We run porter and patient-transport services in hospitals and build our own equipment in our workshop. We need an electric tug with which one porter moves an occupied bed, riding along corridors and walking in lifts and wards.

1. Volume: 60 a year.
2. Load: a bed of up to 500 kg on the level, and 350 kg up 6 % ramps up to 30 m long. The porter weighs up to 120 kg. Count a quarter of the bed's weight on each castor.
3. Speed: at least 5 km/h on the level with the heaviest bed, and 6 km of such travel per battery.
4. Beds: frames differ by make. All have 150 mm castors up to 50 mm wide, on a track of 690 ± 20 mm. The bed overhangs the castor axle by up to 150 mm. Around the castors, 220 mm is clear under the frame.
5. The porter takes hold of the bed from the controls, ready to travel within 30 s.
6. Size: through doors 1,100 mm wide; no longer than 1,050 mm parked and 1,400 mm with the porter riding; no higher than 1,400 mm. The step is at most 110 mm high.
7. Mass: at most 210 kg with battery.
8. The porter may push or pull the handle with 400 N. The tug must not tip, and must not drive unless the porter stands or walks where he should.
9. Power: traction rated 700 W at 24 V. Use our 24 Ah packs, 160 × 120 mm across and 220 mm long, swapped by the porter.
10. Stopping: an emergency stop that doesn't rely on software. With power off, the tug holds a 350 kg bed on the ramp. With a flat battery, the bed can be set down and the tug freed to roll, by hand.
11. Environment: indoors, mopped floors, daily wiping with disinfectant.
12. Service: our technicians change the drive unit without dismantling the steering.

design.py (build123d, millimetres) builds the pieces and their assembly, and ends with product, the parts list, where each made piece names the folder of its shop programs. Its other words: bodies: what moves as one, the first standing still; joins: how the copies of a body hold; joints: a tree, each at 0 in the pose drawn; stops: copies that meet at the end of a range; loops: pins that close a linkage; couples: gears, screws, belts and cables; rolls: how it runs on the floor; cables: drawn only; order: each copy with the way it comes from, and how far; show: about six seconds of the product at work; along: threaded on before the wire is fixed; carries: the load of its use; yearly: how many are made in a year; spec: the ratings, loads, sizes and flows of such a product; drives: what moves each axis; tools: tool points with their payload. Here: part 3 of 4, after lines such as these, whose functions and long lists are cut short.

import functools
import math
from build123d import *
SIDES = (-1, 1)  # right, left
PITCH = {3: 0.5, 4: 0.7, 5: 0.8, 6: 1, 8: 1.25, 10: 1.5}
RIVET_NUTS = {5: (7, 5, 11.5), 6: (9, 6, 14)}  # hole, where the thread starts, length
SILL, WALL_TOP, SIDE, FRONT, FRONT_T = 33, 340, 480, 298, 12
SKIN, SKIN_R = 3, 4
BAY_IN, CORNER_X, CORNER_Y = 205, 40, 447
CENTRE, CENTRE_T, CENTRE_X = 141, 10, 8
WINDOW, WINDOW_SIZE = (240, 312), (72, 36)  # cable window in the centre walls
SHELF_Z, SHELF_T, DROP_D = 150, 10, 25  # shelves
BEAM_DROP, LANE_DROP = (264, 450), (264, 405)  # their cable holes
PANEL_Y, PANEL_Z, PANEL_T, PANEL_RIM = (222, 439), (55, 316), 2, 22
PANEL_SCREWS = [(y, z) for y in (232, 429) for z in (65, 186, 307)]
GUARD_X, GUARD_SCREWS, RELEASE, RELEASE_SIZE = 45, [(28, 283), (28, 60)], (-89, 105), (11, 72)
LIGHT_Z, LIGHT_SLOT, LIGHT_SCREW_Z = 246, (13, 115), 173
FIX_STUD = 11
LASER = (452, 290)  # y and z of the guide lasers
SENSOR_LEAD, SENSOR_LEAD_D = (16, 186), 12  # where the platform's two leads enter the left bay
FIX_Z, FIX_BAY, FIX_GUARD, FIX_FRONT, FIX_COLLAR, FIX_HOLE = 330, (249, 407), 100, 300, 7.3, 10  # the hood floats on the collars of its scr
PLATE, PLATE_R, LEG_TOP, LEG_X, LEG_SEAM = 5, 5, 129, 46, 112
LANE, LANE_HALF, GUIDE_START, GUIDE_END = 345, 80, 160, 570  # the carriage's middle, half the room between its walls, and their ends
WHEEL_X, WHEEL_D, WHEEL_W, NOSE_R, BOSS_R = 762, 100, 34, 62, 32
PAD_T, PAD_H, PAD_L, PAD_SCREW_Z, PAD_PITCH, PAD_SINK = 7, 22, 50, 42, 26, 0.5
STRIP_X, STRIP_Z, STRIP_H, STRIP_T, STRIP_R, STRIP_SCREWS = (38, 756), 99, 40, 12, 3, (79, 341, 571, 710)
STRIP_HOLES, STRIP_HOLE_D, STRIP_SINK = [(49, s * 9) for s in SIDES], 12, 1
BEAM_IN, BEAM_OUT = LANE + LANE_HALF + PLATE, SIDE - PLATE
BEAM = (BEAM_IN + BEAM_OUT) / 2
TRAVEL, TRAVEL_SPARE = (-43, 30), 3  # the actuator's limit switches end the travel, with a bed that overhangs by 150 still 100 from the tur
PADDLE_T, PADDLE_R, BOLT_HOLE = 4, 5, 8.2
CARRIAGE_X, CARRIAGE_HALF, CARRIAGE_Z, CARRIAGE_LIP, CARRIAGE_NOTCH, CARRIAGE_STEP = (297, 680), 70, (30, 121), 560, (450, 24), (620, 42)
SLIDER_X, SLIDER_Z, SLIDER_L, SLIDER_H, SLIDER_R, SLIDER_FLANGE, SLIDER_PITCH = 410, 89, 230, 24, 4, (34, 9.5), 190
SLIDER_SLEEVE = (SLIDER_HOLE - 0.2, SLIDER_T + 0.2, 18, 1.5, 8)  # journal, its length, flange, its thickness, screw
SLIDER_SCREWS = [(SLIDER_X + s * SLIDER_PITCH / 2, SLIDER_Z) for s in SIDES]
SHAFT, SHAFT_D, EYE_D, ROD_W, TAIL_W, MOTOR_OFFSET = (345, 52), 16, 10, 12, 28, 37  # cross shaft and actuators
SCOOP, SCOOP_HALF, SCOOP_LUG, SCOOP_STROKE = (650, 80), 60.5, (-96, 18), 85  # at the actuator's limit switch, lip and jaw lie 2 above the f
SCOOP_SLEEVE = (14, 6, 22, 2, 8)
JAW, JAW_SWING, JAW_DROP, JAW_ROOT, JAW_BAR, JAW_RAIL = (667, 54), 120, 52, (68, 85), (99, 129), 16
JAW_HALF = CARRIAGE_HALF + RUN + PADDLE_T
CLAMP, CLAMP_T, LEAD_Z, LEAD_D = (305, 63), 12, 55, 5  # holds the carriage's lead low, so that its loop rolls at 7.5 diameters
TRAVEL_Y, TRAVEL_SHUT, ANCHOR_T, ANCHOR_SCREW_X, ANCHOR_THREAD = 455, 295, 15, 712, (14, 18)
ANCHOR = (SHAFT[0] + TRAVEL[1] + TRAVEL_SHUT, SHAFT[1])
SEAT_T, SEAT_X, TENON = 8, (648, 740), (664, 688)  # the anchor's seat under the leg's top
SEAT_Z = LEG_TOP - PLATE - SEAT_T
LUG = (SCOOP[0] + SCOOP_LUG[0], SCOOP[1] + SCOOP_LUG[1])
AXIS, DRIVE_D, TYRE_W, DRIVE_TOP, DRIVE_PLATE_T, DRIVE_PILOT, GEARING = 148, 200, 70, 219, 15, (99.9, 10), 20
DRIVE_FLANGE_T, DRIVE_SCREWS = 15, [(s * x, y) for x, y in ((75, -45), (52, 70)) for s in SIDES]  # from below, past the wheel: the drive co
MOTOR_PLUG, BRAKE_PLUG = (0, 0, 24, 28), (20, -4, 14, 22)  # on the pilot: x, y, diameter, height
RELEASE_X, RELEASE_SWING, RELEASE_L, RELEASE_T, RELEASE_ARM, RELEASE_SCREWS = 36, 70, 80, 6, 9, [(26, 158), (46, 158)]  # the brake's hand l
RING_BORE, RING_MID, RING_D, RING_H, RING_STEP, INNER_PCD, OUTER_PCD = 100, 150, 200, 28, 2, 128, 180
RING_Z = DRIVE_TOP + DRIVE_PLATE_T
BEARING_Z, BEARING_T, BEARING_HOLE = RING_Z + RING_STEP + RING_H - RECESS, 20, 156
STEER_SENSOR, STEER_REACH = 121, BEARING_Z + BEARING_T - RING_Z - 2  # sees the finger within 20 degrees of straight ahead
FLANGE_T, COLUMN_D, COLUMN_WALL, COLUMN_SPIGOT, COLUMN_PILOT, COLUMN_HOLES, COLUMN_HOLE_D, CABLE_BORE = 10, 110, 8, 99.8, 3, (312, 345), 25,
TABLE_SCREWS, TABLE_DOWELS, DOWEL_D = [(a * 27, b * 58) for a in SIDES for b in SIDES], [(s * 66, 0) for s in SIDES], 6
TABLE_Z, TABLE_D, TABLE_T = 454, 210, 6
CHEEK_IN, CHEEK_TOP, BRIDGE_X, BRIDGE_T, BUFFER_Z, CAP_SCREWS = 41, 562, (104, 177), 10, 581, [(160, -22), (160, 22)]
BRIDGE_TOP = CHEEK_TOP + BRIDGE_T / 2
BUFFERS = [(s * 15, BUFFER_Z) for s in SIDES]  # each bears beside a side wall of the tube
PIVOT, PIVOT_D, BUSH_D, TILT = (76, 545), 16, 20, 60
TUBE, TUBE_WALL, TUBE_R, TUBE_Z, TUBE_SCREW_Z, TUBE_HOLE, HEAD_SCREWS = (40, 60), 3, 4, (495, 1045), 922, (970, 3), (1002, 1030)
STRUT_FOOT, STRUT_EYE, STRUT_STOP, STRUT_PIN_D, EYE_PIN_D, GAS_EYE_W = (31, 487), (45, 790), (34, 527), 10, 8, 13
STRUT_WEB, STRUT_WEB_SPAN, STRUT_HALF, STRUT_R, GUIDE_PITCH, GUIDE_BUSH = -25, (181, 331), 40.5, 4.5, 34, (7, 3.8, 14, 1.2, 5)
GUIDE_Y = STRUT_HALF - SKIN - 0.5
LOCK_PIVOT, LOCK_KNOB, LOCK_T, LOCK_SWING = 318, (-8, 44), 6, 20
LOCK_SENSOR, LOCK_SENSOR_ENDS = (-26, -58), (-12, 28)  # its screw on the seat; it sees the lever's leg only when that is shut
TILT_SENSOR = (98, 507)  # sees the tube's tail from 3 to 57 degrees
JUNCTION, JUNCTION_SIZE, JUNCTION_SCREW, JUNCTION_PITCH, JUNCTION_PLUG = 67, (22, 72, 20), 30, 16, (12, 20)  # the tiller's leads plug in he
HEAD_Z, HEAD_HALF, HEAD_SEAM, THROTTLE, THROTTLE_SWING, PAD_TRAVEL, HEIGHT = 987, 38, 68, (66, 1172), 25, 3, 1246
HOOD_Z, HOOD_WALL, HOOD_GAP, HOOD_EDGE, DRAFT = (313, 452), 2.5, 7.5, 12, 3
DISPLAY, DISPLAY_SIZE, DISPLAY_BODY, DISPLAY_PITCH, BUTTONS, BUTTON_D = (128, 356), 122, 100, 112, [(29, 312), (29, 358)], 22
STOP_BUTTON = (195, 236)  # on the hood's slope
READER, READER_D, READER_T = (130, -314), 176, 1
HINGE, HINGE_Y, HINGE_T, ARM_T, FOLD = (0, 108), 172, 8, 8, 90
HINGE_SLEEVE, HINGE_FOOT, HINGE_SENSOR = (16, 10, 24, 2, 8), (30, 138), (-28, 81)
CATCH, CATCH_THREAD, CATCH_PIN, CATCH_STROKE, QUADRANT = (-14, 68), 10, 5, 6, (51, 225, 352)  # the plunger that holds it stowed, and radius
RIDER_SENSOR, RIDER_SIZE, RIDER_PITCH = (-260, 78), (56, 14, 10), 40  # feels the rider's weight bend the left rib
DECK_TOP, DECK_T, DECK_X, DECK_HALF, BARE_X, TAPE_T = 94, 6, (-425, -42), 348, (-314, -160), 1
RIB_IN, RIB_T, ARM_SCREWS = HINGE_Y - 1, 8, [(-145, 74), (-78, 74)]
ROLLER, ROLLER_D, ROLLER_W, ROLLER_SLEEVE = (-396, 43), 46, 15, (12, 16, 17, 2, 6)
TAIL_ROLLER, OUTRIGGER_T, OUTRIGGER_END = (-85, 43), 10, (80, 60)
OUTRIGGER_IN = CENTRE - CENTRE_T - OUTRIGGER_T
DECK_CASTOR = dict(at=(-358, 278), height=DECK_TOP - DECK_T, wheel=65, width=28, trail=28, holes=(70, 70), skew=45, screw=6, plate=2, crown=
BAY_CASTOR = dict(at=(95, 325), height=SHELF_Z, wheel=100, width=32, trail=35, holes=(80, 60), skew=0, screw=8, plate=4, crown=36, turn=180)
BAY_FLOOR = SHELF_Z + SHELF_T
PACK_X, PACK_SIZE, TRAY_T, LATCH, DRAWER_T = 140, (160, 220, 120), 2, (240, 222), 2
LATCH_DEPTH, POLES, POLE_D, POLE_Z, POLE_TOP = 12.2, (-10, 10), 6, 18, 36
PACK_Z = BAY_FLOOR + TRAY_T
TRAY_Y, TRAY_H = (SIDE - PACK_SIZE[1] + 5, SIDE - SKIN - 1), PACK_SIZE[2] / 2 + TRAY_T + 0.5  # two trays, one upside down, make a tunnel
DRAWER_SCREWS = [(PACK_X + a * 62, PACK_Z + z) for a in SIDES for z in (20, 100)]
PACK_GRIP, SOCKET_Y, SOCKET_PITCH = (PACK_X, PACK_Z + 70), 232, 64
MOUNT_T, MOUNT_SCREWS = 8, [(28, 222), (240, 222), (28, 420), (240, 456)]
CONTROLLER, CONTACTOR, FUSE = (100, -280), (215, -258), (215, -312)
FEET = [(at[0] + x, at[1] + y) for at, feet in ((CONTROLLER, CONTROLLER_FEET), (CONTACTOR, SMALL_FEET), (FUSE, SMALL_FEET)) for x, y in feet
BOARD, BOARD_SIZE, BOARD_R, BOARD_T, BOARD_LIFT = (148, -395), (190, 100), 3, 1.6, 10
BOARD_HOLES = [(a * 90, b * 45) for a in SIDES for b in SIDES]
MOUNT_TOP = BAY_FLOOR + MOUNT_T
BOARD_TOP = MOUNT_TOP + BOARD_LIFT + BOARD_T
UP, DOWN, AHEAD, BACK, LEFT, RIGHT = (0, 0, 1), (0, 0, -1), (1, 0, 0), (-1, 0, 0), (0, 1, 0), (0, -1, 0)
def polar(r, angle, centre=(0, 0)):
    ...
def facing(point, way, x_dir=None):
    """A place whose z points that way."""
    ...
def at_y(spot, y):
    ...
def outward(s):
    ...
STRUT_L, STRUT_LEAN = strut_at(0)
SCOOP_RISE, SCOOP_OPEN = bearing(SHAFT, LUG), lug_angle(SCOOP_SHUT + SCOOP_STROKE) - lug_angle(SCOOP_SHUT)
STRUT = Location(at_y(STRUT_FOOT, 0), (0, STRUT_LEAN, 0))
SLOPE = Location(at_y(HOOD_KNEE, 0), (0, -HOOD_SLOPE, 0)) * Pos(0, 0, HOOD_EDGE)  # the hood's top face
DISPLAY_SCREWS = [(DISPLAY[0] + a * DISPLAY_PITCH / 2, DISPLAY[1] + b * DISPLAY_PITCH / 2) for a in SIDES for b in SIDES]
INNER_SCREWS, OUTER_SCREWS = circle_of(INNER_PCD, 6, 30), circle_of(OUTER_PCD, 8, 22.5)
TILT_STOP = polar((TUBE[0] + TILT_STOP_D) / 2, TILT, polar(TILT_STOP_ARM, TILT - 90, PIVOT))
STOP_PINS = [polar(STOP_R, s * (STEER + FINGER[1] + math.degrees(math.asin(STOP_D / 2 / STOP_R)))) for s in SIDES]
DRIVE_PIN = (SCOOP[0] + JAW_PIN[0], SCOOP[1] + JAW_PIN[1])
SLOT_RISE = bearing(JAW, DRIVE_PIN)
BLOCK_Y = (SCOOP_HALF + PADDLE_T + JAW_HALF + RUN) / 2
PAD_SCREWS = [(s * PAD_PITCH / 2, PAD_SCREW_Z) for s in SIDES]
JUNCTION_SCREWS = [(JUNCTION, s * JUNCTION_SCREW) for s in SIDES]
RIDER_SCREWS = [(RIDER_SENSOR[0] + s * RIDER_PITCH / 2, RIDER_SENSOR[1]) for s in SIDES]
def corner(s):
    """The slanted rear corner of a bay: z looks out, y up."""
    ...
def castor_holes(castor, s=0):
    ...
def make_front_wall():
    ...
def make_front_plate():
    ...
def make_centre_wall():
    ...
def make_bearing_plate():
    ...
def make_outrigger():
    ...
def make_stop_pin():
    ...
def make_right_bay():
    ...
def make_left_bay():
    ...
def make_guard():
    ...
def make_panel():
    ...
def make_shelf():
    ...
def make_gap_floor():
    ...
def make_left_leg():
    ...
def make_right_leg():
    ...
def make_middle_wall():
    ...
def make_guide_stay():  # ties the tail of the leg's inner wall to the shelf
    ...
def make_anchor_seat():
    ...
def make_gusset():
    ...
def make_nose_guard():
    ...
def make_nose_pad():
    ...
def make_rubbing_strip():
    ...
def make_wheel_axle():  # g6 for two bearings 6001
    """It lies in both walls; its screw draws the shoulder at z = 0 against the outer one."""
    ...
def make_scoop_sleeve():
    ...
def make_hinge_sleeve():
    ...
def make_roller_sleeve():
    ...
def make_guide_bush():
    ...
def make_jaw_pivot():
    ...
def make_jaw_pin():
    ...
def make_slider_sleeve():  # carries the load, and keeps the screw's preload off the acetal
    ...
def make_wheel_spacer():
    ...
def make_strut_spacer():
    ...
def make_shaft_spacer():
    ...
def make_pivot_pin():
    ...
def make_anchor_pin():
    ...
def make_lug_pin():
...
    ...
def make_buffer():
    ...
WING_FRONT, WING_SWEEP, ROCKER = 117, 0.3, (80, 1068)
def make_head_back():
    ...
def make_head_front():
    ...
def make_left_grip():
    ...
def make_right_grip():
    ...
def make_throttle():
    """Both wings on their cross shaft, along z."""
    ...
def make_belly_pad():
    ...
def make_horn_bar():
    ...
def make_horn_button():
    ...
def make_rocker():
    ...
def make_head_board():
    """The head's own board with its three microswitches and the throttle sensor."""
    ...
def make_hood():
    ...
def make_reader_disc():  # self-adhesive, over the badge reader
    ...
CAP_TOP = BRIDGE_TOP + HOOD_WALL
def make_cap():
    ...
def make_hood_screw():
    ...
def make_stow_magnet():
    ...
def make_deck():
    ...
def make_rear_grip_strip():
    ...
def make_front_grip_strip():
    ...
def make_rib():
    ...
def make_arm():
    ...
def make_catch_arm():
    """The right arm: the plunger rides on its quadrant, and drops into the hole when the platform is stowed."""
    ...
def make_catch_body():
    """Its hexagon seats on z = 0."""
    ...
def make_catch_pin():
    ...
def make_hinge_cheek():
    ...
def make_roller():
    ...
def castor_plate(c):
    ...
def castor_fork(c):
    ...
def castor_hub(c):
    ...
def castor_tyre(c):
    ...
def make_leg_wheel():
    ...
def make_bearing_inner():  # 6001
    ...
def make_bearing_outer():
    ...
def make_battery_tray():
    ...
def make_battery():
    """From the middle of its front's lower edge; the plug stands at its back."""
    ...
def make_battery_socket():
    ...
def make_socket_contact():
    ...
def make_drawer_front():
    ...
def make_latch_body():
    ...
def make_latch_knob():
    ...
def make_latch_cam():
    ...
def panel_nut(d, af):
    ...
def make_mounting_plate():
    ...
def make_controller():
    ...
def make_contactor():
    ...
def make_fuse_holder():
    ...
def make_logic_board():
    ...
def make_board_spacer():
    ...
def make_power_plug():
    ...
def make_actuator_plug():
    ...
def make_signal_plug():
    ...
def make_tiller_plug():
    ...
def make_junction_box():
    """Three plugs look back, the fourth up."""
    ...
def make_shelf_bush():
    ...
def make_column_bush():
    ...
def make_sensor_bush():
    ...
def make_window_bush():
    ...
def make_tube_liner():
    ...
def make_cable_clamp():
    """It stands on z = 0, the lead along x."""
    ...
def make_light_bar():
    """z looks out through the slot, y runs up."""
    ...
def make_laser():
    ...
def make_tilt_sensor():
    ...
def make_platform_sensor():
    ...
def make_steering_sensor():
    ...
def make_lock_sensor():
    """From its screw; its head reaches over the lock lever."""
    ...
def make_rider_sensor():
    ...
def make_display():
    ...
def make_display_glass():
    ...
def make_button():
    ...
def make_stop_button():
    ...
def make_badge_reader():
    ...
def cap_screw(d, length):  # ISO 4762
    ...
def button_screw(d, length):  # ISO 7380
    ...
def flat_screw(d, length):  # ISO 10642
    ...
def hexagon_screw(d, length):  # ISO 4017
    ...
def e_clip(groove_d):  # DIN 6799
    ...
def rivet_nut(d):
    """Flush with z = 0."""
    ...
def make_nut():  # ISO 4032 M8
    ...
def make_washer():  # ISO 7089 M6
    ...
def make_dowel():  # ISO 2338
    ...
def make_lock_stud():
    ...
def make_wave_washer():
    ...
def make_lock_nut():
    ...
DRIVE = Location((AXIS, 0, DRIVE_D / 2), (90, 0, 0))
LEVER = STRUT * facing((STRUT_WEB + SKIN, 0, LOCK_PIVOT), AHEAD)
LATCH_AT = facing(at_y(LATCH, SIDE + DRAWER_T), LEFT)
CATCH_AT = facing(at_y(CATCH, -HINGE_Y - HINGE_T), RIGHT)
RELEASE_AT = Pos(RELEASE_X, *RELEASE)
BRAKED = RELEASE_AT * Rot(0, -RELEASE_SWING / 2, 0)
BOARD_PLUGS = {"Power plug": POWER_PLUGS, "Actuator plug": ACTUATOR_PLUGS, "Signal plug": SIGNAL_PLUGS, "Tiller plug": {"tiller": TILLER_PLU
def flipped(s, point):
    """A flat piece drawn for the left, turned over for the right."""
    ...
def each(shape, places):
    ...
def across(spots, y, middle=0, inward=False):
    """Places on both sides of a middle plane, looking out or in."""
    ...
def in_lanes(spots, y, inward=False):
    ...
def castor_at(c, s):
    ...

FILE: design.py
def castor_axle(c, s):
    return facing((castor_at(c, s) * Pos(-c["trail"], 0, c["wheel"] / 2 - c["height"])).position, LEFT)


def scoop_actuator_place(s):
    return Location(at_y(SHAFT, s * LANE), (0, 90 - SCOOP_RISE, 0)) * Rot(0, 0, 0 if s > 0 else 180)


def travel_actuator_place(s):
    return Location(at_y(ANCHOR, s * TRAVEL_Y), (0, -90, 0))


def jaw_place(y):
    return Location(at_y(JAW, y), (0, -JAW_SWING, 0))


def clamp_place(s):
    return facing(at_y(CLAMP, s * (LANE + CARRIAGE_HALF - PADDLE_T)), outward(-s), (s, 0, 0))


def on_board(kind):
    return [Pos(BOARD[0] + x, BOARD[1] + y, BOARD_TOP) for x, y in BOARD_PLUGS[kind].values()]


def hood_fix(y):
    return facing((0, y, FIX_Z), BACK)


if __name__ == "__main__":
    assembly = Compound(children=[
        Pos(FRONT, 0, 0) * make_front_wall(),  # Front wall-1
        Pos(FRONT, 0, 0) * make_front_plate(),  # Front plate-1
        *each(make_centre_wall(), [Pos(0, s * (CENTRE - CENTRE_T / 2), 0) for s in SIDES]),  # Centre wall
        *each(make_outrigger(), [Pos(0, s * (OUTRIGGER_IN + OUTRIGGER_T / 2), 0) for s in SIDES]),  # Outrigger
        *each(make_roller(), across([TAIL_ROLLER], OUTRIGGER_IN - 0.5, inward=True)),  # Tail roller
        *each(make_roller_sleeve(), across([TAIL_ROLLER], OUTRIGGER_IN, inward=True)),  # Tail sleeve
        *each(button_screw(6, 25), across([TAIL_ROLLER], OUTRIGGER_IN - ROLLER_SLEEVE[1] - ROLLER_SLEEVE[3], inward=True)),  # Tail screw
        Pos(AXIS, 0, BEARING_Z) * make_bearing_plate(),  # Bearing plate-1
        *each(make_stop_pin(), [Pos(AXIS + x, y, BEARING_Z) for x, y in STOP_PINS]),  # Stop pin
        Pos() * make_right_bay(),  # Right bay-1
        Pos() * make_left_bay(),  # Left bay-1
        *each(make_shelf(), [flipped(s, (0, 0, SHELF_Z + SHELF_T / 2)) for s in SIDES]),  # Shelf
        *each(make_gap_floor(), [flipped(s, (0, s * (BAY_IN + CENTRE) / 2, SILL + PLATE / 2)) for s in SIDES]),  # Gap floor
        Pos() * make_right_leg(),  # Right leg-1
        Pos() * make_left_leg(),  # Left leg-1
        *each(make_middle_wall(), [Pos(0, s * (BEAM_IN - PLATE / 2), 0) for s in SIDES]),  # Middle wall
        *each(make_guide_stay(), [Pos(0, s * (LANE - LANE_HALF - 1.5 * PLATE), 0) for s in SIDES]),  # Guide stay
        *each(make_anchor_seat(), [flipped(s, (0, s * TRAVEL_Y, SEAT_Z + SEAT_T / 2)) for s in SIDES]),  # Anchor seat
        *each(make_gusset(), [flipped(s, (FRONT, s * (LANE - LANE_HALF - PLATE), SILL + PLATE / 2)) for s in SIDES]),  # Gusset
        *each(make_nose_guard(), [Pos(WHEEL_X, s * BEAM, WHEEL_D / 2) for s in SIDES]),  # Nose guard
        *each(make_nose_pad(), [Pos(WHEEL_X + NOSE_R + PAD_T / 2, s * BEAM, SILL + PAD_H / 2) for s in SIDES]),  # Nose pad
        *each(flat_screw(4, 10), [facing((WHEEL_X + NOSE_R + PAD_T - PAD_SINK, s * BEAM + y, z), AHEAD) for s in SIDES for y, z in PAD_SCREWS]),  # Pad screw
        *each(make_battery_tray(), [Location((PACK_X, TRAY_Y[0], BAY_FLOOR + 2 * TRAY_H * k), (0, 180 * k, 0)) for k in (0, 1)]),  # Battery tray
        Pos() * make_guard(),  # Guard-1
        *each(button_screw(6, 12), across(GUARD_SCREWS[:1], CENTRE + SKIN)),  # Guard screw
        *each(hexagon_screw(6, 12), across(GUARD_SCREWS[1:], CENTRE + SKIN)),  # Lower guard screw
        *each(make_panel(), [Location((-PANEL_T / 2, 0, 0), (0, 0, 0 if s > 0 else 180)) for s in SIDES]),  # Panel
        *each(rivet_nut(5), [facing((0, s * y, z), BACK) for s in SIDES for y, z in PANEL_SCREWS + [(y, FIX_Z) for y in FIX_BAY]]),  # Bay nut
        *each(rivet_nut(5), [hood_fix(s * FIX_GUARD) for s in SIDES]),  # Guard nut
        *each(button_screw(5, 12), [facing((-PANEL_T, s * y, z), BACK) for s in SIDES for y, z in PANEL_SCREWS]),  # Panel screw
        *each(make_rubbing_strip(), [flipped(-s, (0, s * (SIDE + STRIP_T / 2), STRIP_Z)) for s in SIDES]),  # Rubbing strip
        *each(flat_screw(5, 16), across([(x, STRIP_Z) for x in STRIP_SCREWS], SIDE + STRIP_T - STRIP_SINK)),  # Strip screw
        *each(make_leg_wheel(), [facing((WHEEL_X, s * BEAM, WHEEL_D / 2), LEFT) for s in SIDES]),  # Leg wheel
        *each(make_wheel_axle(), across([(WHEEL_X, WHEEL_D / 2)], BEAM_OUT)),  # Wheel axle
        *each(make_bearing_inner(), [p for s in SIDES for p in across([(WHEEL_X, WHEEL_D / 2)], WHEEL_W / 2 - 8, s * BEAM)]),  # Bearing inner ring
        *each(make_bearing_outer(), [p for s in SIDES for p in across([(WHEEL_X, WHEEL_D / 2)], WHEEL_W / 2 - 8, s * BEAM)]),  # Bearing outer ring
        *each(make_wheel_spacer(), [p for s in SIDES for p in across([(WHEEL_X, WHEEL_D / 2)], WHEEL_W / 2, s * BEAM)]),  # Wheel spacer
        *each(make_washer(), across([(WHEEL_X, WHEEL_D / 2)], SIDE)),  # Axle washer
        *each(button_screw(6, 12), across([(WHEEL_X, WHEEL_D / 2)], SIDE + 1.6)),  # Axle screw
        *each(castor_plate(BAY_CASTOR), [castor_at(BAY_CASTOR, s) for s in SIDES]),  # Bay castor plate
        *each(castor_fork(BAY_CASTOR), [castor_at(BAY_CASTOR, s) for s in SIDES]),  # Bay castor fork
        *each(castor_hub(BAY_CASTOR), [castor_axle(BAY_CASTOR, s) for s in SIDES]),  # Bay castor hub
        *each(castor_tyre(BAY_CASTOR), [castor_axle(BAY_CASTOR, s) for s in SIDES]),  # Bay castor tyre
        *each(button_screw(8, 12), [facing((*p, SHELF_Z - BAY_CASTOR["plate"]), DOWN) for s in SIDES for p in castor_holes(BAY_CASTOR, s)]),  # Bay castor screw

        DRIVE * make_drive_housing(),  # Drive housing-1
        DRIVE * make_stator(),  # Stator-1
        DRIVE * make_rotor(),  # Rotor-1
        *each(make_rotor_bearing(), [DRIVE * Pos(0, 0, z) for z in (-20, 69)]),  # Rotor bearing
        DRIVE * make_planet_carrier(),  # Planet carrier-1
        DRIVE * make_drive_hub(),  # Drive hub-1
        *each(make_hub_bearing(), [DRIVE * Pos(0, 0, s * 27) for s in SIDES]),  # Hub bearing
        DRIVE * make_drive_tyre(),  # Drive tyre-1
        DRIVE * make_brake(),  # Brake-1
        DRIVE * make_brake_lever(),  # Brake lever-1
        DRIVE * make_encoder(),  # Encoder-1
        Pos(AXIS + MOTOR_PLUG[0], MOTOR_PLUG[1], DRIVE_TOP + DRIVE_PILOT[1]) * make_motor_plug(),  # Motor plug-1

        Pos(AXIS + BRAKE_PLUG[0], BRAKE_PLUG[1], DRIVE_TOP + DRIVE_PILOT[1]) * make_brake_plug(),  # Brake plug-1
        RELEASE_AT * make_release_bracket(),  # Release bracket-1
        BRAKED * make_release_lever(),  # Release lever-1
        BRAKED * make_release_switch(),  # Release switch-1
        *each(button_screw(5, 12), [facing(at_y(p, CENTRE_T - CENTRE + 4), LEFT) for p in RELEASE_SCREWS]),  # Release screw
        Pos(AXIS, 0, DRIVE_TOP) * make_drive_plate(),  # Drive plate-1
        *each(cap_screw(10, 30), [facing((AXIS + x, y, DRIVE_TOP - DRIVE_FLANGE_T), DOWN) for x, y in DRIVE_SCREWS]),  # Drive screw
        Pos(AXIS, 0, RING_Z) * make_inner_ring(),  # Slewing inner ring-1
        Pos(AXIS, 0, RING_Z) * make_outer_ring(),  # Slewing outer ring-1
        Pos(AXIS, 0, 0) * make_column(),  # Column-1
        Pos(AXIS, 0, RING_Z + RING_H) * make_column_foot(),  # Column foot-1
        Pos(AXIS, 0, TABLE_Z - FLANGE_T) * make_column_top(),  # Column top-1
        *each(cap_screw(8, 50), [Pos(AXIS + x, y, RING_Z + RING_H + FLANGE_T) for x, y in INNER_SCREWS]),  # Inner ring screw
        *each(cap_screw(8, 40), [Pos(AXIS + x, y, BEARING_Z + BEARING_T) for x, y in OUTER_SCREWS]),  # Outer ring screw
        Pos(AXIS + STEER_SENSOR, 0, BEARING_Z + BEARING_T) * make_steering_sensor(),  # Steering sensor-1
        *each(make_dowel(), [Pos(AXIS + x, y, TABLE_Z - FLANGE_T) for x, y in TABLE_DOWELS]),  # Dowel

        Pos(AXIS, 0, TABLE_Z) * make_turntable(),  # Turntable-1
        *each(make_cheek(), [Pos(0, s * (CHEEK_IN + PLATE / 2), 0) for s in SIDES]),  # Cheek
        Pos(0, 0, BRIDGE_TOP - BRIDGE_T) * make_bridge(),  # Bridge-1
        Pos(BRIDGE_X[0], 0, 0) * make_buffer_plate(),  # Buffer plate-1
        facing(at_y(TILT_STOP, 0), LEFT) * make_tilt_stop(),  # Tilt stop-1
        *each(cap_screw(8, 16), [Pos(AXIS + x, y, TABLE_Z + TABLE_T) for x, y in TABLE_SCREWS]),  # Turntable screw
        *each(make_buffer(), [facing((BRIDGE_X[0], *p), BACK) for p in BUFFERS]),  # Buffer
        facing(at_y(TILT_SENSOR, CHEEK_IN + PLATE), LEFT) * make_tilt_sensor(),  # Tilt sensor-1
        Pos(AXIS + JUNCTION, 0, TABLE_Z + TABLE_T) * make_junction_box(),  # Junction box-1
        *each(button_screw(4, 25), [Pos(AXIS + x, y, TABLE_Z + TABLE_T + JUNCTION_SIZE[2]) for x, y in JUNCTION_SCREWS]),  # Junction screw
        Pos(PIVOT[0], 0, 0) * make_tiller_tube(),  # Tiller tube-1
        *each(button_screw(5, 6), across([(PIVOT[0], TUBE_SCREW_Z)], TUBE[1] / 2)),  # Tube screw
        Pos(at_y(STRUT_EYE, 0)) * make_tiller_lug(),  # Tiller lug-1
        facing((PIVOT[0], 0, TUBE_Z[0]), DOWN) * make_tube_liner(),  # Tube liner-1
        *each(rivet_nut(6), [facing((PIVOT[0] + TUBE[0] / 2, 0, z), AHEAD) for z in HEAD_SCREWS]),  # Head nut
        *each(make_tiller_bush(), across([PIVOT], TUBE[1] / 2)),  # Tiller bush
        facing(at_y(PIVOT, -CHEEK_IN - PLATE), LEFT) * make_pivot_pin(),  # Pivot pin-1
        facing(at_y(PIVOT, CHEEK_IN + PLATE + 0.22), LEFT, DOWN) * e_clip(12),  # Pivot clip-1
        STRUT * make_strut(),  # Strut-1
        LEVER * make_lock_seat(),  # Lock seat-1
        *each(make_guide_plate(), [STRUT * Pos(0, s * (GUIDE_Y - PLATE / 2), STRUT_L) for s in SIDES]),  # Guide plate
        facing(at_y(STRUT_EYE, 0), LEFT) * make_eye_pin(),  # Eye pin-1
        STRUT * make_gas_cylinder(),  # Gas spring cylinder-1
        STRUT * make_gas_rod(),  # Gas spring rod-1
        facing(at_y(STRUT_FOOT, 0), LEFT) * make_strut_pin(),  # Strut pin-1
        *each(make_strut_spacer(), across([STRUT_FOOT], GAS_EYE_W / 2 + 0.2)),  # Strut spacer
        *each(make_washer(), across([STRUT_FOOT], CHEEK_IN + PLATE)),  # Strut pin washer
        *each(button_screw(6, 10), across([STRUT_FOOT], CHEEK_IN + PLATE + 1.6)),  # Strut pin screw
        *each(make_guide_bush(), across([STRUT_STOP], CHEEK_IN, inward=True)),  # Strut bush
        *each(cap_screw(5, 10), across([STRUT_STOP], CHEEK_IN - GUIDE_BUSH[1] - GUIDE_BUSH[3], inward=True)),  # Strut bush screw
        *each(make_guide_bush(), [STRUT * p for p in across([(0, STRUT_L + s * GUIDE_PITCH / 2) for s in SIDES], GUIDE_Y)]),  # Guide bush
        *each(button_screw(5, 10), [STRUT * p for p in across([(0, STRUT_L + s * GUIDE_PITCH / 2) for s in SIDES], GUIDE_Y + GUIDE_BUSH[1] + GUIDE_BUSH[3])]),  # Guide screw
        LEVER * Pos(0, 0, -SKIN) * make_lock_stud(),  # Lock stud-1
        LEVER * make_lock_lever(),  # Lock lever-1
        LEVER * Pos(0, 0, LOCK_T) * make_wave_washer(),  # Wave washer-1
        LEVER * Pos(0, 0, LOCK_T + 0.5) * make_lock_nut(),  # Lock nut-1
        LEVER * facing((*LOCK_KNOB, 0), DOWN) * make_lock_knob(),  # Lock knob-1
        LEVER * Pos(*LOCK_SENSOR, LOCK_T) * make_lock_sensor(),  # Lock sensor-1
        LEVER * Pos(*LOCK_SENSOR, LOCK_T + 6) * button_screw(3, 10),  # Lock sensor screw-1

        Pos() * make_head_back(),  # Head back-1
        Pos() * make_head_front(),  # Head front-1
        Pos() * make_right_grip(),  # Right grip-1
        Pos() * make_left_grip(),  # Left grip-1
        facing(at_y(THROTTLE, 0), RIGHT) * make_throttle(),  # Throttle-1
        Pos() * make_belly_pad(),  # Anti-crush pad-1
        Pos() * make_horn_bar(),  # Horn bar-1
        Pos() * make_horn_button(),  # Horn button-1
        *each(make_rocker(), [facing((WING_FRONT - WING_SWEEP * ROCKER[0], s * ROCKER[0], ROCKER[1]), (1, s * WING_SWEEP, 0), UP) * Rot(0, 0, s * 25) for s in SIDES]),  # Paddle rocker
        Pos() * make_head_board(),  # Head board-1
        *each(button_screw(6, 20), [facing((PIVOT[0] + TUBE[0] / 2 + 6, 0, z), AHEAD) for z in HEAD_SCREWS]),  # Head screw

        *each(make_carriage(), [Pos(0, s * LANE, 0) for s in SIDES]),  # Carriage
        *each(make_slider(), in_lanes([(SLIDER_X, SLIDER_Z)], CARRIAGE_HALF)),  # Slider
        *each(make_slider_sleeve(), in_lanes(SLIDER_SCREWS, CARRIAGE_HALF)),  # Slider sleeve
        *each(button_screw(8, 30), in_lanes(SLIDER_SCREWS, CARRIAGE_HALF + SLIDER_SLEEVE[1] + SLIDER_SLEEVE[3])),  # Slider screw
        *each(make_nut(), in_lanes(SLIDER_SCREWS, CARRIAGE_HALF - PADDLE_T, inward=True)),  # Slider nut
        *each(make_cable_clamp(), [clamp_place(s) for s in SIDES]),  # Cable clamp
        *each(button_screw(4, 16), [clamp_place(s) * Pos(0, 0, CLAMP_T) for s in SIDES]),  # Clamp screw
        *each(make_cross_shaft(), across([SHAFT], LANE)),  # Cross shaft
        *each(e_clip(12), [facing(at_y(SHAFT, s * (LANE + y + 0.02)), outward(s), UP) for s in SIDES for y in SHAFT_CLIPS]),  # Shaft clip
        *each(e_clip(8), [facing(at_y(SHAFT, s * (LANE + EYE_CLIP + 0.02)), outward(s), UP) for s in SIDES]),  # Eye clip
        *each(make_shaft_spacer(), in_lanes([SHAFT], TAIL_W / 2 + 0.4)),  # Shaft spacer
        *each(make_scoop_pan(), [Pos(at_y(SCOOP, s * LANE)) for s in SIDES]),  # Scoop pan
        *each(make_scoop_cheek(), [Pos(at_y(SCOOP, s * LANE + k * (SCOOP_HALF + PADDLE_T / 2))) for s in SIDES for k in SIDES]),  # Scoop cheek
        *each(make_scoop_lug(), [Pos(at_y(SCOOP, s * LANE + k * (ROD_W + 1 + PADDLE_T) / 2)) for s in SIDES for k in SIDES]),  # Scoop lug
        *each(make_scoop_sleeve(), in_lanes([SCOOP], CARRIAGE_HALF - PADDLE_T, inward=True)),  # Scoop sleeve
        *each(button_screw(8, 20), in_lanes([SCOOP], CARRIAGE_HALF - PADDLE_T - SCOOP_SLEEVE[1] - SCOOP_SLEEVE[3], inward=True)),  # Scoop screw
        *each(make_nut(), in_lanes([SCOOP], CARRIAGE_HALF)),  # Scoop nut
        *each(make_scoop_actuator(), [scoop_actuator_place(s) for s in SIDES]),  # Scoop actuator
        *each(make_scoop_rod(), [scoop_actuator_place(s) for s in SIDES]),  # Scoop rod
        *each(make_eye_bush(), across([LUG], LANE)),  # Scoop eye bush
        *each(make_lug_pin(), [facing(at_y(LUG, s * LANE - (ROD_W + 1) / 2 - PADDLE_T), LEFT) for s in SIDES]),  # Lug pin
        *each(e_clip(8), [facing(at_y(LUG, s * LANE + (ROD_W + 1) / 2 + PADDLE_T + 0.22), LEFT, DOWN) for s in SIDES]),  # Lug clip
        *each(make_jaw(), [jaw_place(s * LANE) * Pos(0, 0, -JAW_DROP) for s in SIDES]),  # Jaw
        *each(make_jaw_arm(), [jaw_place(s * LANE + k * (JAW_HALF - PADDLE_T / 2)) for s in SIDES for k in SIDES]),  # Jaw arm
        *each(make_jaw_pivot(), in_lanes([JAW], CARRIAGE_HALF)),  # Jaw pivot
        *each(button_screw(8, 12), in_lanes([JAW], CARRIAGE_HALF - PADDLE_T, inward=True)),  # Jaw pivot screw
        *each(make_jaw_block(), [facing(at_y(DRIVE_PIN, s * LANE + k * BLOCK_Y), LEFT, at_y(polar(1, SLOT_RISE), 0)) for s in SIDES for k in SIDES]),  # Jaw block
        *each(make_jaw_pin(), in_lanes([DRIVE_PIN], SCOOP_HALF + PADDLE_T)),  # Jaw pin
        *each(button_screw(8, 16), in_lanes([DRIVE_PIN], SCOOP_HALF, inward=True)),  # Jaw pin screw
        *each(make_travel_actuator(), [travel_actuator_place(s) for s in SIDES]),  # Travel actuator
        *each(make_travel_rod(), [travel_actuator_place(s) * Pos(0, 0, TRAVEL[1]) for s in SIDES]),  # Travel rod
        *each(make_eye_bush(), across([SHAFT], TRAVEL_Y)),  # Travel eye bush
        *each(make_anchor(), [Pos(0, s * TRAVEL_Y, 0) for s in SIDES]),  # Anchor
        *each(make_anchor_pin(), across([ANCHOR], TRAVEL_Y + TAIL_W / 2, inward=True)),  # Anchor pin
        *each(e_clip(12), [facing(at_y(ANCHOR, s * (TRAVEL_Y - TAIL_W / 2 - 0.22)), outward(-s), UP) for s in SIDES]),  # Anchor clip
        *each(button_screw(8, 25), [Pos(ANCHOR_SCREW_X, s * TRAVEL_Y, LEG_TOP) for s in SIDES]),  # Anchor screw

        Pos(0, 0, DECK_TOP - DECK_T) * make_deck(),  # Deck-1
        *each(make_rib(), [Pos(0, s * (RIB_IN + RIB_T / 2), 0) for s in SIDES]),  # Rib
        Pos(0, 0, DECK_TOP) * make_rear_grip_strip(),  # Rear grip strip-1
        Pos(0, 0, DECK_TOP) * make_front_grip_strip(),  # Front grip strip-1
        Pos(0, ARM_T / 2 - RIB_IN, 0) * make_catch_arm(),  # Catch arm-1
        Pos(0, RIB_IN - ARM_T / 2, 0) * make_arm(),  # Arm-1
        *each(button_screw(8, 16), across(ARM_SCREWS, RIB_IN + RIB_T)),  # Arm screw
        *each(make_hinge_cheek(), [Pos(0, s * (HINGE_Y + HINGE_T / 2), 0) for s in SIDES]),  # Hinge cheek
        *each(make_hinge_sleeve(), across([HINGE], HINGE_Y, inward=True)),  # Hinge sleeve
        *each(button_screw(8, 20), across([HINGE], HINGE_Y - HINGE_SLEEVE[1] - HINGE_SLEEVE[3], inward=True)),  # Hinge screw
        facing(at_y(HINGE_SENSOR, HINGE_Y + HINGE_T), LEFT) * make_platform_sensor(),  # Platform sensor-1
        CATCH_AT * make_catch_body(),  # Catch body-1
        CATCH_AT * make_catch_pin(),  # Catch pin-1
        facing(at_y(RIDER_SENSOR, RIB_IN + RIB_T), LEFT) * make_rider_sensor(),  # Rider sensor-1
        *each(button_screw(4, 16), [facing(at_y(p, RIB_IN + RIB_T + RIDER_SIZE[2]), LEFT) for p in RIDER_SCREWS]),  # Rider sensor screw
        *each(make_roller(), across([ROLLER], RIB_IN - 0.5, inward=True)),  # Roller
        *each(make_roller_sleeve(), across([ROLLER], RIB_IN, inward=True)),  # Roller sleeve
        *each(button_screw(6, 25), across([ROLLER], RIB_IN - ROLLER_SLEEVE[1] - ROLLER_SLEEVE[3], inward=True)),  # Roller screw
        *each(castor_plate(DECK_CASTOR), [castor_at(DECK_CASTOR, s) for s in SIDES]),  # Deck castor plate
        *each(castor_fork(DECK_CASTOR), [castor_at(DECK_CASTOR, s) for s in SIDES]),  # Deck castor fork
        *each(castor_hub(DECK_CASTOR), [castor_axle(DECK_CASTOR, s) for s in SIDES]),  # Deck castor hub
        *each(castor_tyre(DECK_CASTOR), [castor_axle(DECK_CASTOR, s) for s in SIDES]),  # Deck castor tyre
        *each(button_screw(6, 8), [facing((*p, DECK_CASTOR["height"] - DECK_CASTOR["plate"]), DOWN) for s in SIDES for p in castor_holes(DECK_CASTOR, s)]),  # Deck castor screw

        Pos(PACK_X, SIDE, PACK_Z) * make_battery(),  # Battery-1
        Pos(0, SIDE + DRAWER_T / 2, 0) * make_drawer_front(),  # Drawer front-1
        *each(button_screw(5, 8), [facing(at_y(p, SIDE + DRAWER_T), LEFT) for p in DRAWER_SCREWS]),  # Drawer screw
        LATCH_AT * make_latch_body(),  # Latch body-1
        LATCH_AT * make_latch_knob(),  # Latch knob-1
        LATCH_AT * make_latch_cam(),  # Latch cam-1
        LATCH_AT * facing((0, 0, -LATCH_DEPTH - 3), DOWN) * button_screw(3, 6),  # Latch screw-1
        LATCH_AT * Pos(0, 0, -DRAWER_T) * panel_nut(16, 20),  # Latch nut-1
        Pos(PACK_X, SOCKET_Y, BAY_FLOOR) * make_battery_socket(),  # Battery socket-1
        *each(make_socket_contact(), [Pos(PACK_X + x, SOCKET_Y, BAY_FLOOR) for x in POLES]),  # Socket contact
        *each(button_screw(5, 12), [Pos(PACK_X + s * SOCKET_PITCH / 2, SOCKET_Y, BAY_FLOOR + 5) for s in SIDES]),  # Socket screw
        Pos(0, 0, BAY_FLOOR) * make_mounting_plate(),  # Mounting plate-1
        *each(button_screw(5, 16), [Pos(x, -y, MOUNT_TOP) for x, y in MOUNT_SCREWS]),  # Mounting screw
        Pos(*CONTROLLER, MOUNT_TOP) * make_controller(),  # Controller-1
        Pos(*CONTACTOR, MOUNT_TOP) * make_contactor(),  # Contactor-1
        Pos(*FUSE, MOUNT_TOP) * make_fuse_holder(),  # Fuse holder-1
        *each(button_screw(5, 12), [Pos(*p, MOUNT_TOP + 5) for p in FEET]),  # Foot screw
        *each(make_board_spacer(), [Pos(BOARD[0] + x, BOARD[1] + y, MOUNT_TOP) for x, y in BOARD_HOLES]),  # Board spacer
        Pos(*BOARD, BOARD_TOP - BOARD_T) * make_logic_board(),  # Logic board-1
        *each(button_screw(3, 6), [Pos(BOARD[0] + x, BOARD[1] + y, BOARD_TOP) for x, y in BOARD_HOLES]),  # Board screw
        *each(make_power_plug(), on_board("Power plug")),  # Power plug
        *each(make_actuator_plug(), on_board("Actuator plug")),  # Actuator plug
        *each(make_signal_plug(), on_board("Signal plug")),  # Signal plug
        *each(make_tiller_plug(), on_board("Tiller plug")),  # Tiller plug
        *each(make_light_bar(), [Location(corner(s)) for s in SIDES]),  # Light bar
        *each(make_washer(), [Location(corner(s)) * Pos(0, LIGHT_SCREW_Z) for s in SIDES]),  # Light washer
        *each(button_screw(6, 12), [Location(corner(s)) * Pos(0, LIGHT_SCREW_Z, 1.6) for s in SIDES]),  # Light screw
        *each(make_laser(), [facing((FRONT - FRONT_T, s * LASER[0], LASER[1]), BACK) for s in SIDES]),  # Laser
        *each(make_shelf_bush(), [Pos(x, s * y, BAY_FLOOR) for s in SIDES for x, y in (BEAM_DROP, LANE_DROP)]),  # Shelf bush
        *each(make_window_bush(), across([WINDOW], CENTRE - CENTRE_T, inward=True)),  # Window bush
        *each(make_column_bush(), [facing((AXIS - COLUMN_D / 2, 0, z), BACK) for z in COLUMN_HOLES]),  # Column bush
        facing(at_y(SENSOR_LEAD, BAY_IN), RIGHT) * make_sensor_bush(),  # Sensor bush-1

        Pos() * make_hood(),  # Hood-1
        *each(make_hood_screw(), [hood_fix(s * y) for s in SIDES for y in FIX_BAY] + [facing((FRONT, s * FIX_FRONT, FIX_Z), AHEAD) for s in SIDES]),  # Hood screw
        *each(make_stow_magnet(), [hood_fix(s * FIX_GUARD) for s in SIDES]),  # Stow magnet
        SLOPE * Pos(*DISPLAY) * make_display(),  # Display-1
        SLOPE * Pos(*DISPLAY) * make_display_glass(),  # Display glass-1
        *each(button_screw(3, 6), [SLOPE * facing((*p, -HOOD_WALL), DOWN) for p in DISPLAY_SCREWS]),  # Display screw
        SLOPE * Pos(*BUTTONS[0]) * make_button(),  # Main switch-1
        SLOPE * Pos(*BUTTONS[1]) * make_button(),  # Button-1
        SLOPE * Pos(*STOP_BUTTON) * make_stop_button(),  # Emergency stop-1
        *each(panel_nut(BUTTON_D, 26), [SLOPE * Pos(*p, -HOOD_WALL) for p in BUTTONS + [STOP_BUTTON]]),  # Button nut
        SLOPE * Pos(*READER, -HOOD_WALL) * make_badge_reader(),  # Badge reader-1
        SLOPE * Pos(*READER) * make_reader_disc(),  # Reader disc-1
        Pos(AXIS, 0, 0) * make_cap(),  # Cap-1
        *each(button_screw(5, 8), [Pos(*p, CAP_TOP) for p in CAP_SCREWS]),  # Cap screw
    ])


# What the product is made of

TEAL, WHITE, BLACK, BRIGHT, ZINC = "#35a0a8 paint", "white paint", "black plastic", "stainless steel", "zinc steel"
S235, S355, CHROME_MOLY, WEAR = "mild steel S235", "structural steel S355", "alloy steel 42CrMo4", "wear steel 450 HB"  # bent pieces of S355 are of the cold-forming grade MC
S304, S303, ACETAL, BRONZE = "stainless steel 304", "stainless steel 303", "acetal (POM)", "phosphor bronze"
HAND = {1: "right", 2: "left"}


def made(material, finish, *names):
    return {n: {"folder": n.lower().replace(" ", "_"), "material": material, "finish": finish} for n in names}


def standard(name, *names, finish=BRIGHT):
    return {n: {"bought": name, "finish": finish} for n in names}


def unit(name, **parts):
    """The parts of one bought unit, each with its finish, material, grams and threads."""
    return {n.replace("_", " "): {"bought": name, "finish": p[0], "material": p[1], "grams": p[2], **({"threads": p[3]} if p[3:] else {})} for n, p in parts.items()}


def thread(male, d, start, end, pitch=None):
    return {"male": male, "d": d, "pitch": pitch or PITCH[d], "from": list(start), "to": list(end)}


def stud(d, z0, z1, pitch=None):
    return [thread(True, d, (0, 0, z0), (0, 0, z1), pitch)]


def tapped(d, spots, z0, z1, pitch=None):
    return [thread(False, d, (*p, z0), (*p, z1), pitch) for p in spots]


def copies(name, count=1, side=1):
    """The count copies of one side: 1 is the right, 2 the left."""
    return [f"{name}-{(side - 1) * count + k + 1}" for k in range(count)]


def of(side, *names):
    """That side's copies; a name may come with its count a side."""
    return [c for n in names for c in (copies(*n, side) if isinstance(n, tuple) else copies(n, 1, side))]


def one(*names):
    return of(1, *names)


def point(place):
    return [round(v, 3) for v in place.position]


ALU, STEEL, CASE = "aluminium 6061-T6", "steel C45", "ABS"
# Every screw that goes into metal is set with thread locker.
# Cut edges of sheet metal are broken 0.2 to 0.5 before welding and coating: tumbled, chamfered or ground where the piece's program says so, and otherwise brushed at the bench.
pieces = {
    **made(S235, TEAL, "Front wall", "Front plate", "Centre wall", "Bearing plate", "Stop pin", "Right bay", "Left bay", "Shelf", "Gap floor", "Hinge cheek", "Guide stay", "Anchor seat", "Gusset", "Nose guard",
           "Battery tray", "Guard", "Panel", "Drawer front", "Column", "Column foot", "Column top", "Turntable", "Cheek", "Tiller tube", "Deck", "Rib"),
    **made(S355, TEAL, "Right leg", "Left leg", "Middle wall", "Outrigger", "Bridge", "Buffer plate", "Tilt stop", "Tiller lug"),
    **made(S355, WHITE, "Strut", "Lock seat", "Lock lever"),
    **made(S355, ZINC, "Anchor", "Scoop pan", "Scoop lug", "Jaw arm"),
    **made(WEAR, ZINC, "Jaw"),
    **made(S235, ZINC, "Drive plate", "Guide plate", "Arm", "Catch arm", "Scoop cheek"),
    **made(CHROME_MOLY, ZINC, "Pivot pin", "Eye pin", "Strut pin", "Cross shaft"),
    **made(S304, BRIGHT, "Carriage"),
    **made(S303, BRIGHT, "Wheel axle", "Wheel spacer", "Strut spacer", "Guide bush", "Jaw pin", "Roller sleeve", "Slider sleeve", "Lug pin", "Anchor pin"),
    "Strut bush": {"folder": "guide_bush", "material": S303, "finish": BRIGHT},
    "Tail sleeve": {"folder": "roller_sleeve", "material": S303, "finish": BRIGHT},
    "Tail roller": {"folder": "roller", "material": ACETAL, "finish": "white plastic"},
    **made(BRONZE, "bronze", "Tiller bush", "Scoop sleeve", "Hinge sleeve", "Jaw pivot", "Jaw block"),
    **made(ACETAL, BLACK, "Slider", "Shaft spacer"),
    **made(ACETAL, "white plastic", "Roller"),
    **made("HDPE", "white plastic", "Rubbing strip", "Nose pad"),
    **made("ABS", "white plastic", "Hood", "Cap"),
    **made("PC", "white plastic", "Reader disc"),
    **made("rubber", "black rubber", "Rear grip strip", "Front grip strip"),
    **made("aluminium 5052-H32", "aluminium", "Mounting plate"),
    **made("FR4", "green", "Logic board"),

    **standard("ISO7380 M3x6", "Board screw", "Display screw", "Latch screw"),
    **standard("ISO7380 M3x10", "Lock sensor screw"),
    **standard("ISO7380 M4x16", "Clamp screw", "Rider sensor screw"),
    **standard("ISO7380 M4x25", "Junction screw"),
    **standard("ISO7380 M5x6", "Tube screw"),
    **standard("ISO7380 M5x8", "Drawer screw", "Cap screw"),
    **standard("ISO7380 M5x10", "Guide screw"),
    **standard("ISO7380 M5x12", "Panel screw", "Foot screw", "Socket screw", "Release screw"),
    **standard("ISO7380 M5x16", "Mounting screw"),
    **standard("ISO7380 M6x8", "Deck castor screw"),
    **standard("ISO7380 M6x10", "Strut pin screw"),
    **standard("ISO7380 M6x12", "Guard screw", "Axle screw", "Light screw"),
    **standard("ISO7380 M6x20", "Head screw"),
    **standard("ISO7380 M6x25", "Roller screw", "Tail screw", finish="blackened steel"),
    **standard("ISO7380 M8x12", "Bay castor screw", "Jaw pivot screw"),
    **standard("ISO7380 M8x16", "Arm screw", "Jaw pin screw"),
    **standard("ISO7380 M8x20", "Hinge screw", "Scoop screw"),
    **standard("ISO7380 M8x25", "Anchor screw"),
    **standard("ISO7380 M8x30", "Slider screw"),
    **standard("ISO10642 M4x10", "Pad screw"),
    **standard("ISO10642 M5x16", "Strip screw"),
    **standard("ISO4762 M5x10", "Strut bush screw", finish="blackened steel"),
    **standard("ISO4762 M8x16", "Turntable screw"),
    **standard("ISO4762 M8x40", "Outer ring screw"),
    **standard("ISO4762 M8x50", "Inner ring screw"),
    **standard("ISO4762 M10x30", "Drive screw"),
    **standard("ISO4017 M6x12", "Lower guard screw"),  # a spanner reaches it beside the hinge
    **standard("ISO4032 M8", "Slider nut", "Scoop nut"),
    **standard("ISO7089 M6", "Strut pin washer", "Axle washer", "Light washer"),
    **standard("ISO2338 6x16", "Dowel"),
    **standard("DIN6799 12", "Pivot clip", "Shaft clip", "Anchor clip"),
    **standard("DIN6799 8", "Eye clip", "Lug clip"),
    **standard("STUD M6x18", "Lock stud", finish=WHITE),
    **standard("DIN137 M6", "Wave washer"),
    **standard("ISO7040 M6", "Lock nut"),
    **standard("BEARING 6001", "Bearing inner ring", "Bearing outer ring"),

    **{name: {"bought": f"flush-head rivet nut M{d}", "finish": ZINC, "material": "steel DC01", "grams": d - 3, "threads": tapped(d, [(0, 0)], -RIVET_NUTS[d][1], -RIVET_NUTS[d][2])}
       for name, d in (("Bay nut", 5), ("Guard nut", 5), ("Head nut", 6))},
    **unit("wheel drive 200 x 70, 24 V 700 W brushless motor, planetary gearbox 1:20, brake 5 N m with release lever, encoder 48 pulses",
           Drive_housing=("aluminium", ALU, 3300), Motor_plug=(BLACK, "PA6", 25), Brake_plug=(BLACK, "PA6", 10),
           Stator=("copper", "copper", 2500), Rotor=("steel", STEEL, 1400), Rotor_bearing=("steel", STEEL, 30), Planet_carrier=("steel", STEEL, 1000),
           Drive_hub=("dark grey paint", "cast iron", 5400), Hub_bearing=("steel", STEEL, 500), Drive_tyre=("#b5694a rubber", "rubber", 700),
           Brake=(ZINC, STEEL, 1300), Brake_lever=(ZINC, STEEL, 75), Encoder=(BLACK, CASE, 90)),
    **unit("hand lever for a Bowden cable, pull 10, with a detent at each end and a sealed switch 24 V 3 A",
           Release_bracket=("blackened steel", STEEL, 130), Release_lever=("blackened steel", STEEL, 50), Release_switch=(BLACK, "PA6", 4)),
    **unit("sealed four-point slewing ring 100 x 200 x 30", Slewing_inner_ring=("steel", STEEL, 2000), Slewing_outer_ring=("steel", STEEL, 2800, tapped(8, OUTER_SCREWS, RING_STEP + RING_H, RING_STEP))),
    **unit("tiller head 24 V with CAN, throttle, anti-crush switch with a break contact of its own, horn and two rockers",
           Head_back=(BLACK, "PA6-GF30", 420), Head_front=("#34383c plastic", "PA6-GF30", 480), Right_grip=(BLACK, "PA6-GF30", 260), Left_grip=(BLACK, "PA6-GF30", 260),
           Throttle=("#1565c0 plastic", CASE, 130), **{"Anti-crush_pad": ("#c0182e plastic", CASE, 45)}, Horn_bar=("#1565c0 plastic", CASE, 8), Horn_button=("#1565c0 plastic", CASE, 8),
           Paddle_rocker=("#1565c0 plastic", CASE, 3), Head_board=("green plastic", "FR4", 45)),
    **unit("gas spring 8/18, 300 N, stroke 100, with eye and fork", Gas_spring_cylinder=("black paint", STEEL, 130), Gas_spring_rod=("blackened steel", STEEL, 75)),

    **unit("linear actuator 24 V 2.5 A, 2000 N, 10 mm/s, stroke 73, 295 between its eyes when shut, self-locking, limit switches, potentiometer, IP65", Travel_actuator=("dark grey paint", ALU, 950), Travel_rod=(BRIGHT, S304, 260), Travel_eye_bush=("bronze", BRONZE, 5)),
    **unit("linear actuator 24 V 2.5 A, 2000 N, 10 mm/s, stroke 85, self-locking, with hand release, limit switches, potentiometer, IP65", Scoop_actuator=("dark grey paint", ALU, 780), Scoop_rod=(BRIGHT, S304, 170), Scoop_eye_bush=("bronze", BRONZE, 5)),
    **unit("polyurethane wheel 100 x 34 on an aluminium core, 200 kg, with seats for 6001", Leg_wheel=("dark grey plastic", ALU, 450)),
    **unit("spring-loaded swivel castor 100, height 150 at 200 N, travel 20", Bay_castor_plate=(ZINC, STEEL, 380), Bay_castor_fork=(ZINC, STEEL, 480), Bay_castor_hub=(BLACK, "PA6", 130), Bay_castor_tyre=("#8c908e rubber", "rubber", 170)),
    **unit("swivel castor 65, height 88", Deck_castor_plate=(ZINC, STEEL, 130), Deck_castor_fork=(ZINC, STEEL, 150), Deck_castor_hub=(BLACK, "PA6", 30), Deck_castor_tyre=("#8c908e rubber", "rubber", 45)),
    **unit("mushroom knob 25 with M6 stud", Lock_knob=(BLACK, "PA6", 10, stud(6, 0, -LOCK_T))),
    **unit("polyurethane buffer 25 x 8, 92 Shore A, with M8 stud", Buffer=("black rubber", "TPU", 12, stud(8, 0, -BRIDGE_T))),
    **unit("black steel panel screw M5 with collar, head 20", Hood_screw=(BLACK, STEEL, 11, stud(5, 0, -FIX_STUD))),
    **unit("black neodymium pot magnet 20, 40 N, with collar and M5 stud", Stow_magnet=(BLACK, STEEL, 20, stud(5, 0, -FIX_STUD))),
    **unit("spring-loaded indexing plunger M10 x 1, pin 5", Catch_body=(BRIGHT, S303, 12, stud(CATCH_THREAD, 0, -HINGE_T, 1)), Catch_pin=(BLACK, S303, 12)),
    **unit("quarter-turn latch M16 with wing knob", Latch_body=("chrome", "zinc", 20, stud(16, 0, -12, 1)), Latch_knob=("chrome", "zinc", 14, tapped(3, [(0, 0)], -LATCH_DEPTH - 2.8, -7))),
    **unit("offset cam 30 for a quarter-turn latch, square 6", Latch_cam=(ZINC, STEEL, 10)),
    **unit("latch nut M16 x 1", Latch_nut=(ZINC, STEEL, 4, tapped(16, [(0, 0)], 0, -3, 1))),
    **unit("lithium-ion battery pack 24 V 24 Ah with protection board, thermistor, 80 A fuse and M5 inserts",
           Battery=(BLACK, CASE, 5500, [thread(False, 5, (x - PACK_X, 0, z - PACK_Z), (x - PACK_X, -10, z - PACK_Z)) for x, z in DRAWER_SCREWS])),
    **unit("blind-mate battery socket, floating 2 each way, two poles, 100 A", Battery_socket=("grey plastic", "PA6", 70), Socket_contact=("brass", "brass C360", 16)),
    **unit("four-quadrant motor controller 24 V, 110 A peak, with CAN, brake and contactor outputs", Controller=(BLACK, ALU, 700)),
    **unit("main contactor 24 V 80 A with coil suppressor", Contactor=(BLACK, "PA6", 190)),
    **unit("fuse holder with 60 A main fuse, 10 A paddle fuse and 3 A control fuse", Fuse_holder=("#c0182e plastic", "PA6", 90)),
    **unit("hexagon spacer M3 x 10, male and female", Board_spacer=("brass", "brass C360", 2, stud(3, 0, -5) + tapped(3, [(0, 0)], BOARD_LIFT, BOARD_LIFT - 7))),
    **unit("keyed plug and socket, 2 poles at 5.08, 12 A", Power_plug=("green plastic", "PA6", 5)),
    **unit("keyed plug and socket, 5 poles at 5.08, 12 A", Actuator_plug=("green plastic", "PA6", 12)),
    **unit("keyed plug and socket, 4 poles at 2.5, 3 A", Signal_plug=("white plastic", "PA6", 1)),
    **unit("keyed plug and socket, 8 poles at 2.5, 3 A", Tiller_plug=("white plastic", "PA6", 2)),
    **unit("passive junction box with four keyed M12 plugs", Junction_box=(BLACK, "PA6", 70)),
    **unit("snap-in cable bush 25 with strain relief, grip 10", Shelf_bush=(BLACK, "PA6", 2)),
    **unit("snap-in cable bush 25 with strain relief, grip 10", Column_bush=(BLACK, "PA6", 2)),
    **unit("snap-in cable bush 12, grip 3", Sensor_bush=(BLACK, "PA6", 1)),
    **unit("snap-in cable bush 72 x 36, grip 10", Window_bush=(BLACK, "PA6", 6)),
    **unit("ribbed open end liner for tube 60 x 40 x 3", Tube_liner=(BLACK, "LDPE", 5)),
    **unit("cable clamp for a lead of 5", Cable_clamp=(BLACK, "PA6", 4)),
    **unit("LED status light bar 24 V 2 W with self-adhesive seal and M6 insert", Light_bar=("#b8fff4 plastic", "PC", 40, tapped(6, [(0, LIGHT_SCREW_Z)], -SKIN, -SKIN - 12))),
    **unit("line laser module 24 V, class 1, M12 x 1", Laser=(BLACK, ALU, 18, stud(12, 0, -FRONT_T, 1))),
    **unit("inductive sensor 24 V, M8 x 1, range 4, long", Tilt_sensor=(BRIGHT, S303, 12, stud(8, 0, -14, 1))),
    **unit("inductive sensor 24 V, M8 x 1, range 4, short", Platform_sensor=(BRIGHT, S303, 8, stud(8, 0, -7.5, 1))),
    **unit("inductive sensor 24 V, M8 x 1, range 4, extra long", Steering_sensor=(BRIGHT, S303, 18, stud(8, 0, -BEARING_T, 1))),
    **unit("flat inductive sensor 24 V, range 4", Lock_sensor=(BLACK, CASE, 6)),
    **unit("bolt-on strain sensor 24 V with switching output", Rider_sensor=(BRIGHT, ALU, 30)),
    **unit("colour display 24 V 3 W with CAN and M3 inserts", Display=(BLACK, CASE, 260, tapped(3, [(x - DISPLAY[0], y - DISPLAY[1]) for x, y in DISPLAY_SCREWS], 0, 4.5)), Display_glass=("#8f9ba3 plastic", "glass", 20)),
    **unit("stainless push button 22, 24 V", Button=(BRIGHT, S303, 28, stud(BUTTON_D, 0, -12, 1))),
    **unit("stainless latching push switch 22, 24 V 5 A", Main_switch=(BRIGHT, S303, 30, stud(BUTTON_D, 0, -12, 1))),
    **unit("emergency stop switch 22, two break contacts, 24 V 6 A", Emergency_stop=("#d01818 plastic", "PA6", 50, stud(BUTTON_D, 0, -12, 1))),
    **unit("panel nut M22 x 1", Button_nut=(ZINC, STEEL, 5, tapped(BUTTON_D, [(0, 0)], 0, -3, 1))),
    **unit("self-adhesive RFID badge reader 24 V with CAN", Badge_reader=(BLACK, CASE, 55)),
}

DRIVE_UNIT = one("Drive housing", "Stator", "Rotor", ("Rotor bearing", 2), "Planet carrier", "Drive hub", ("Hub bearing", 2), "Drive tyre", "Brake", "Brake lever", "Encoder", "Motor plug", "Brake plug")
PLUGS = one(*[(kind, len(plugs)) for kind, plugs in BOARD_PLUGS.items()])
HEAD = one("Head back", "Head front", "Right grip", "Left grip", "Horn bar", "Horn button", ("Paddle rocker", 2), "Head board")
CASTOR = lambda name, k: of(k, *[f"{name} castor {p}" for p in ("plate", "fork", "hub", "tyre")])

bodies = {
    "chassis": [],
    "steering": one("Drive housing", "Stator", ("Rotor bearing", 2), "Brake", "Encoder", "Motor plug", "Brake plug", "Drive plate", ("Drive screw", 4), "Slewing inner ring",
                    "Column", "Column foot", "Column top", ("Column bush", 2), ("Inner ring screw", 6), ("Dowel", 2), "Junction box", ("Junction screw", 2),
                    "Turntable", ("Cheek", 2), "Bridge", "Buffer plate", "Tilt stop", ("Turntable screw", 4), ("Buffer", 2), "Tilt sensor", "Pivot pin", "Pivot clip",
                    "Strut pin", ("Strut spacer", 2), ("Strut pin washer", 2), ("Strut pin screw", 2), ("Strut bush", 2), ("Strut bush screw", 2), "Cap", ("Cap screw", 2)),
    "drive wheel": one("Planet carrier", "Drive hub", ("Hub bearing", 2), "Drive tyre"),
    "motor rotor": one("Rotor"),
    "brake lever": one("Brake lever"),
    "release lever": one("Release lever"),
    "tiller": one("Tiller tube", "Tiller lug", "Tube liner", ("Tube screw", 2), ("Tiller bush", 2), ("Head nut", 2), ("Head screw", 2)) + HEAD,
    "throttle": one("Throttle"),
    "pad": one("Anti-crush pad"),
    "strut": one("Strut", "Lock seat", "Gas spring rod", "Lock stud", "Wave washer", "Lock nut", "Lock sensor", "Lock sensor screw"),
    "strut slider": one(("Guide plate", 2), "Eye pin", "Gas spring cylinder", ("Guide bush", 4), ("Guide screw", 4)),
    "lock lever": one("Lock lever", "Lock knob"),
    "platform": one("Deck", ("Rib", 2), "Rear grip strip", "Front grip strip", "Catch arm", "Arm", ("Arm screw", 4), ("Roller sleeve", 2), ("Roller screw", 2),
                    ("Deck castor plate", 2), ("Deck castor screw", 8), "Rider sensor", ("Rider sensor screw", 2)),
    "catch": one("Catch pin"),
    "battery": one("Battery", "Drawer front", ("Drawer screw", 4), "Latch body", "Latch nut"),
    "latch": one("Latch knob", "Latch cam", "Latch screw"),
}


def joint(name, kind, on, moves, at, axis, limits=None, **more):
    return {"name": name, "type": kind, "on": on, "moves": moves, "at": list(at), "axis": list(axis), **({"range": list(limits)} if limits else {}), **more}


STRUT_WAY, LEVER_WAY = at_y(polar(1, 90 - STRUT_LEAN), 0), at_y(polar(1, -STRUT_LEAN), 0)
UNLOCKED = {"tiller lock": LOCK_SWING}
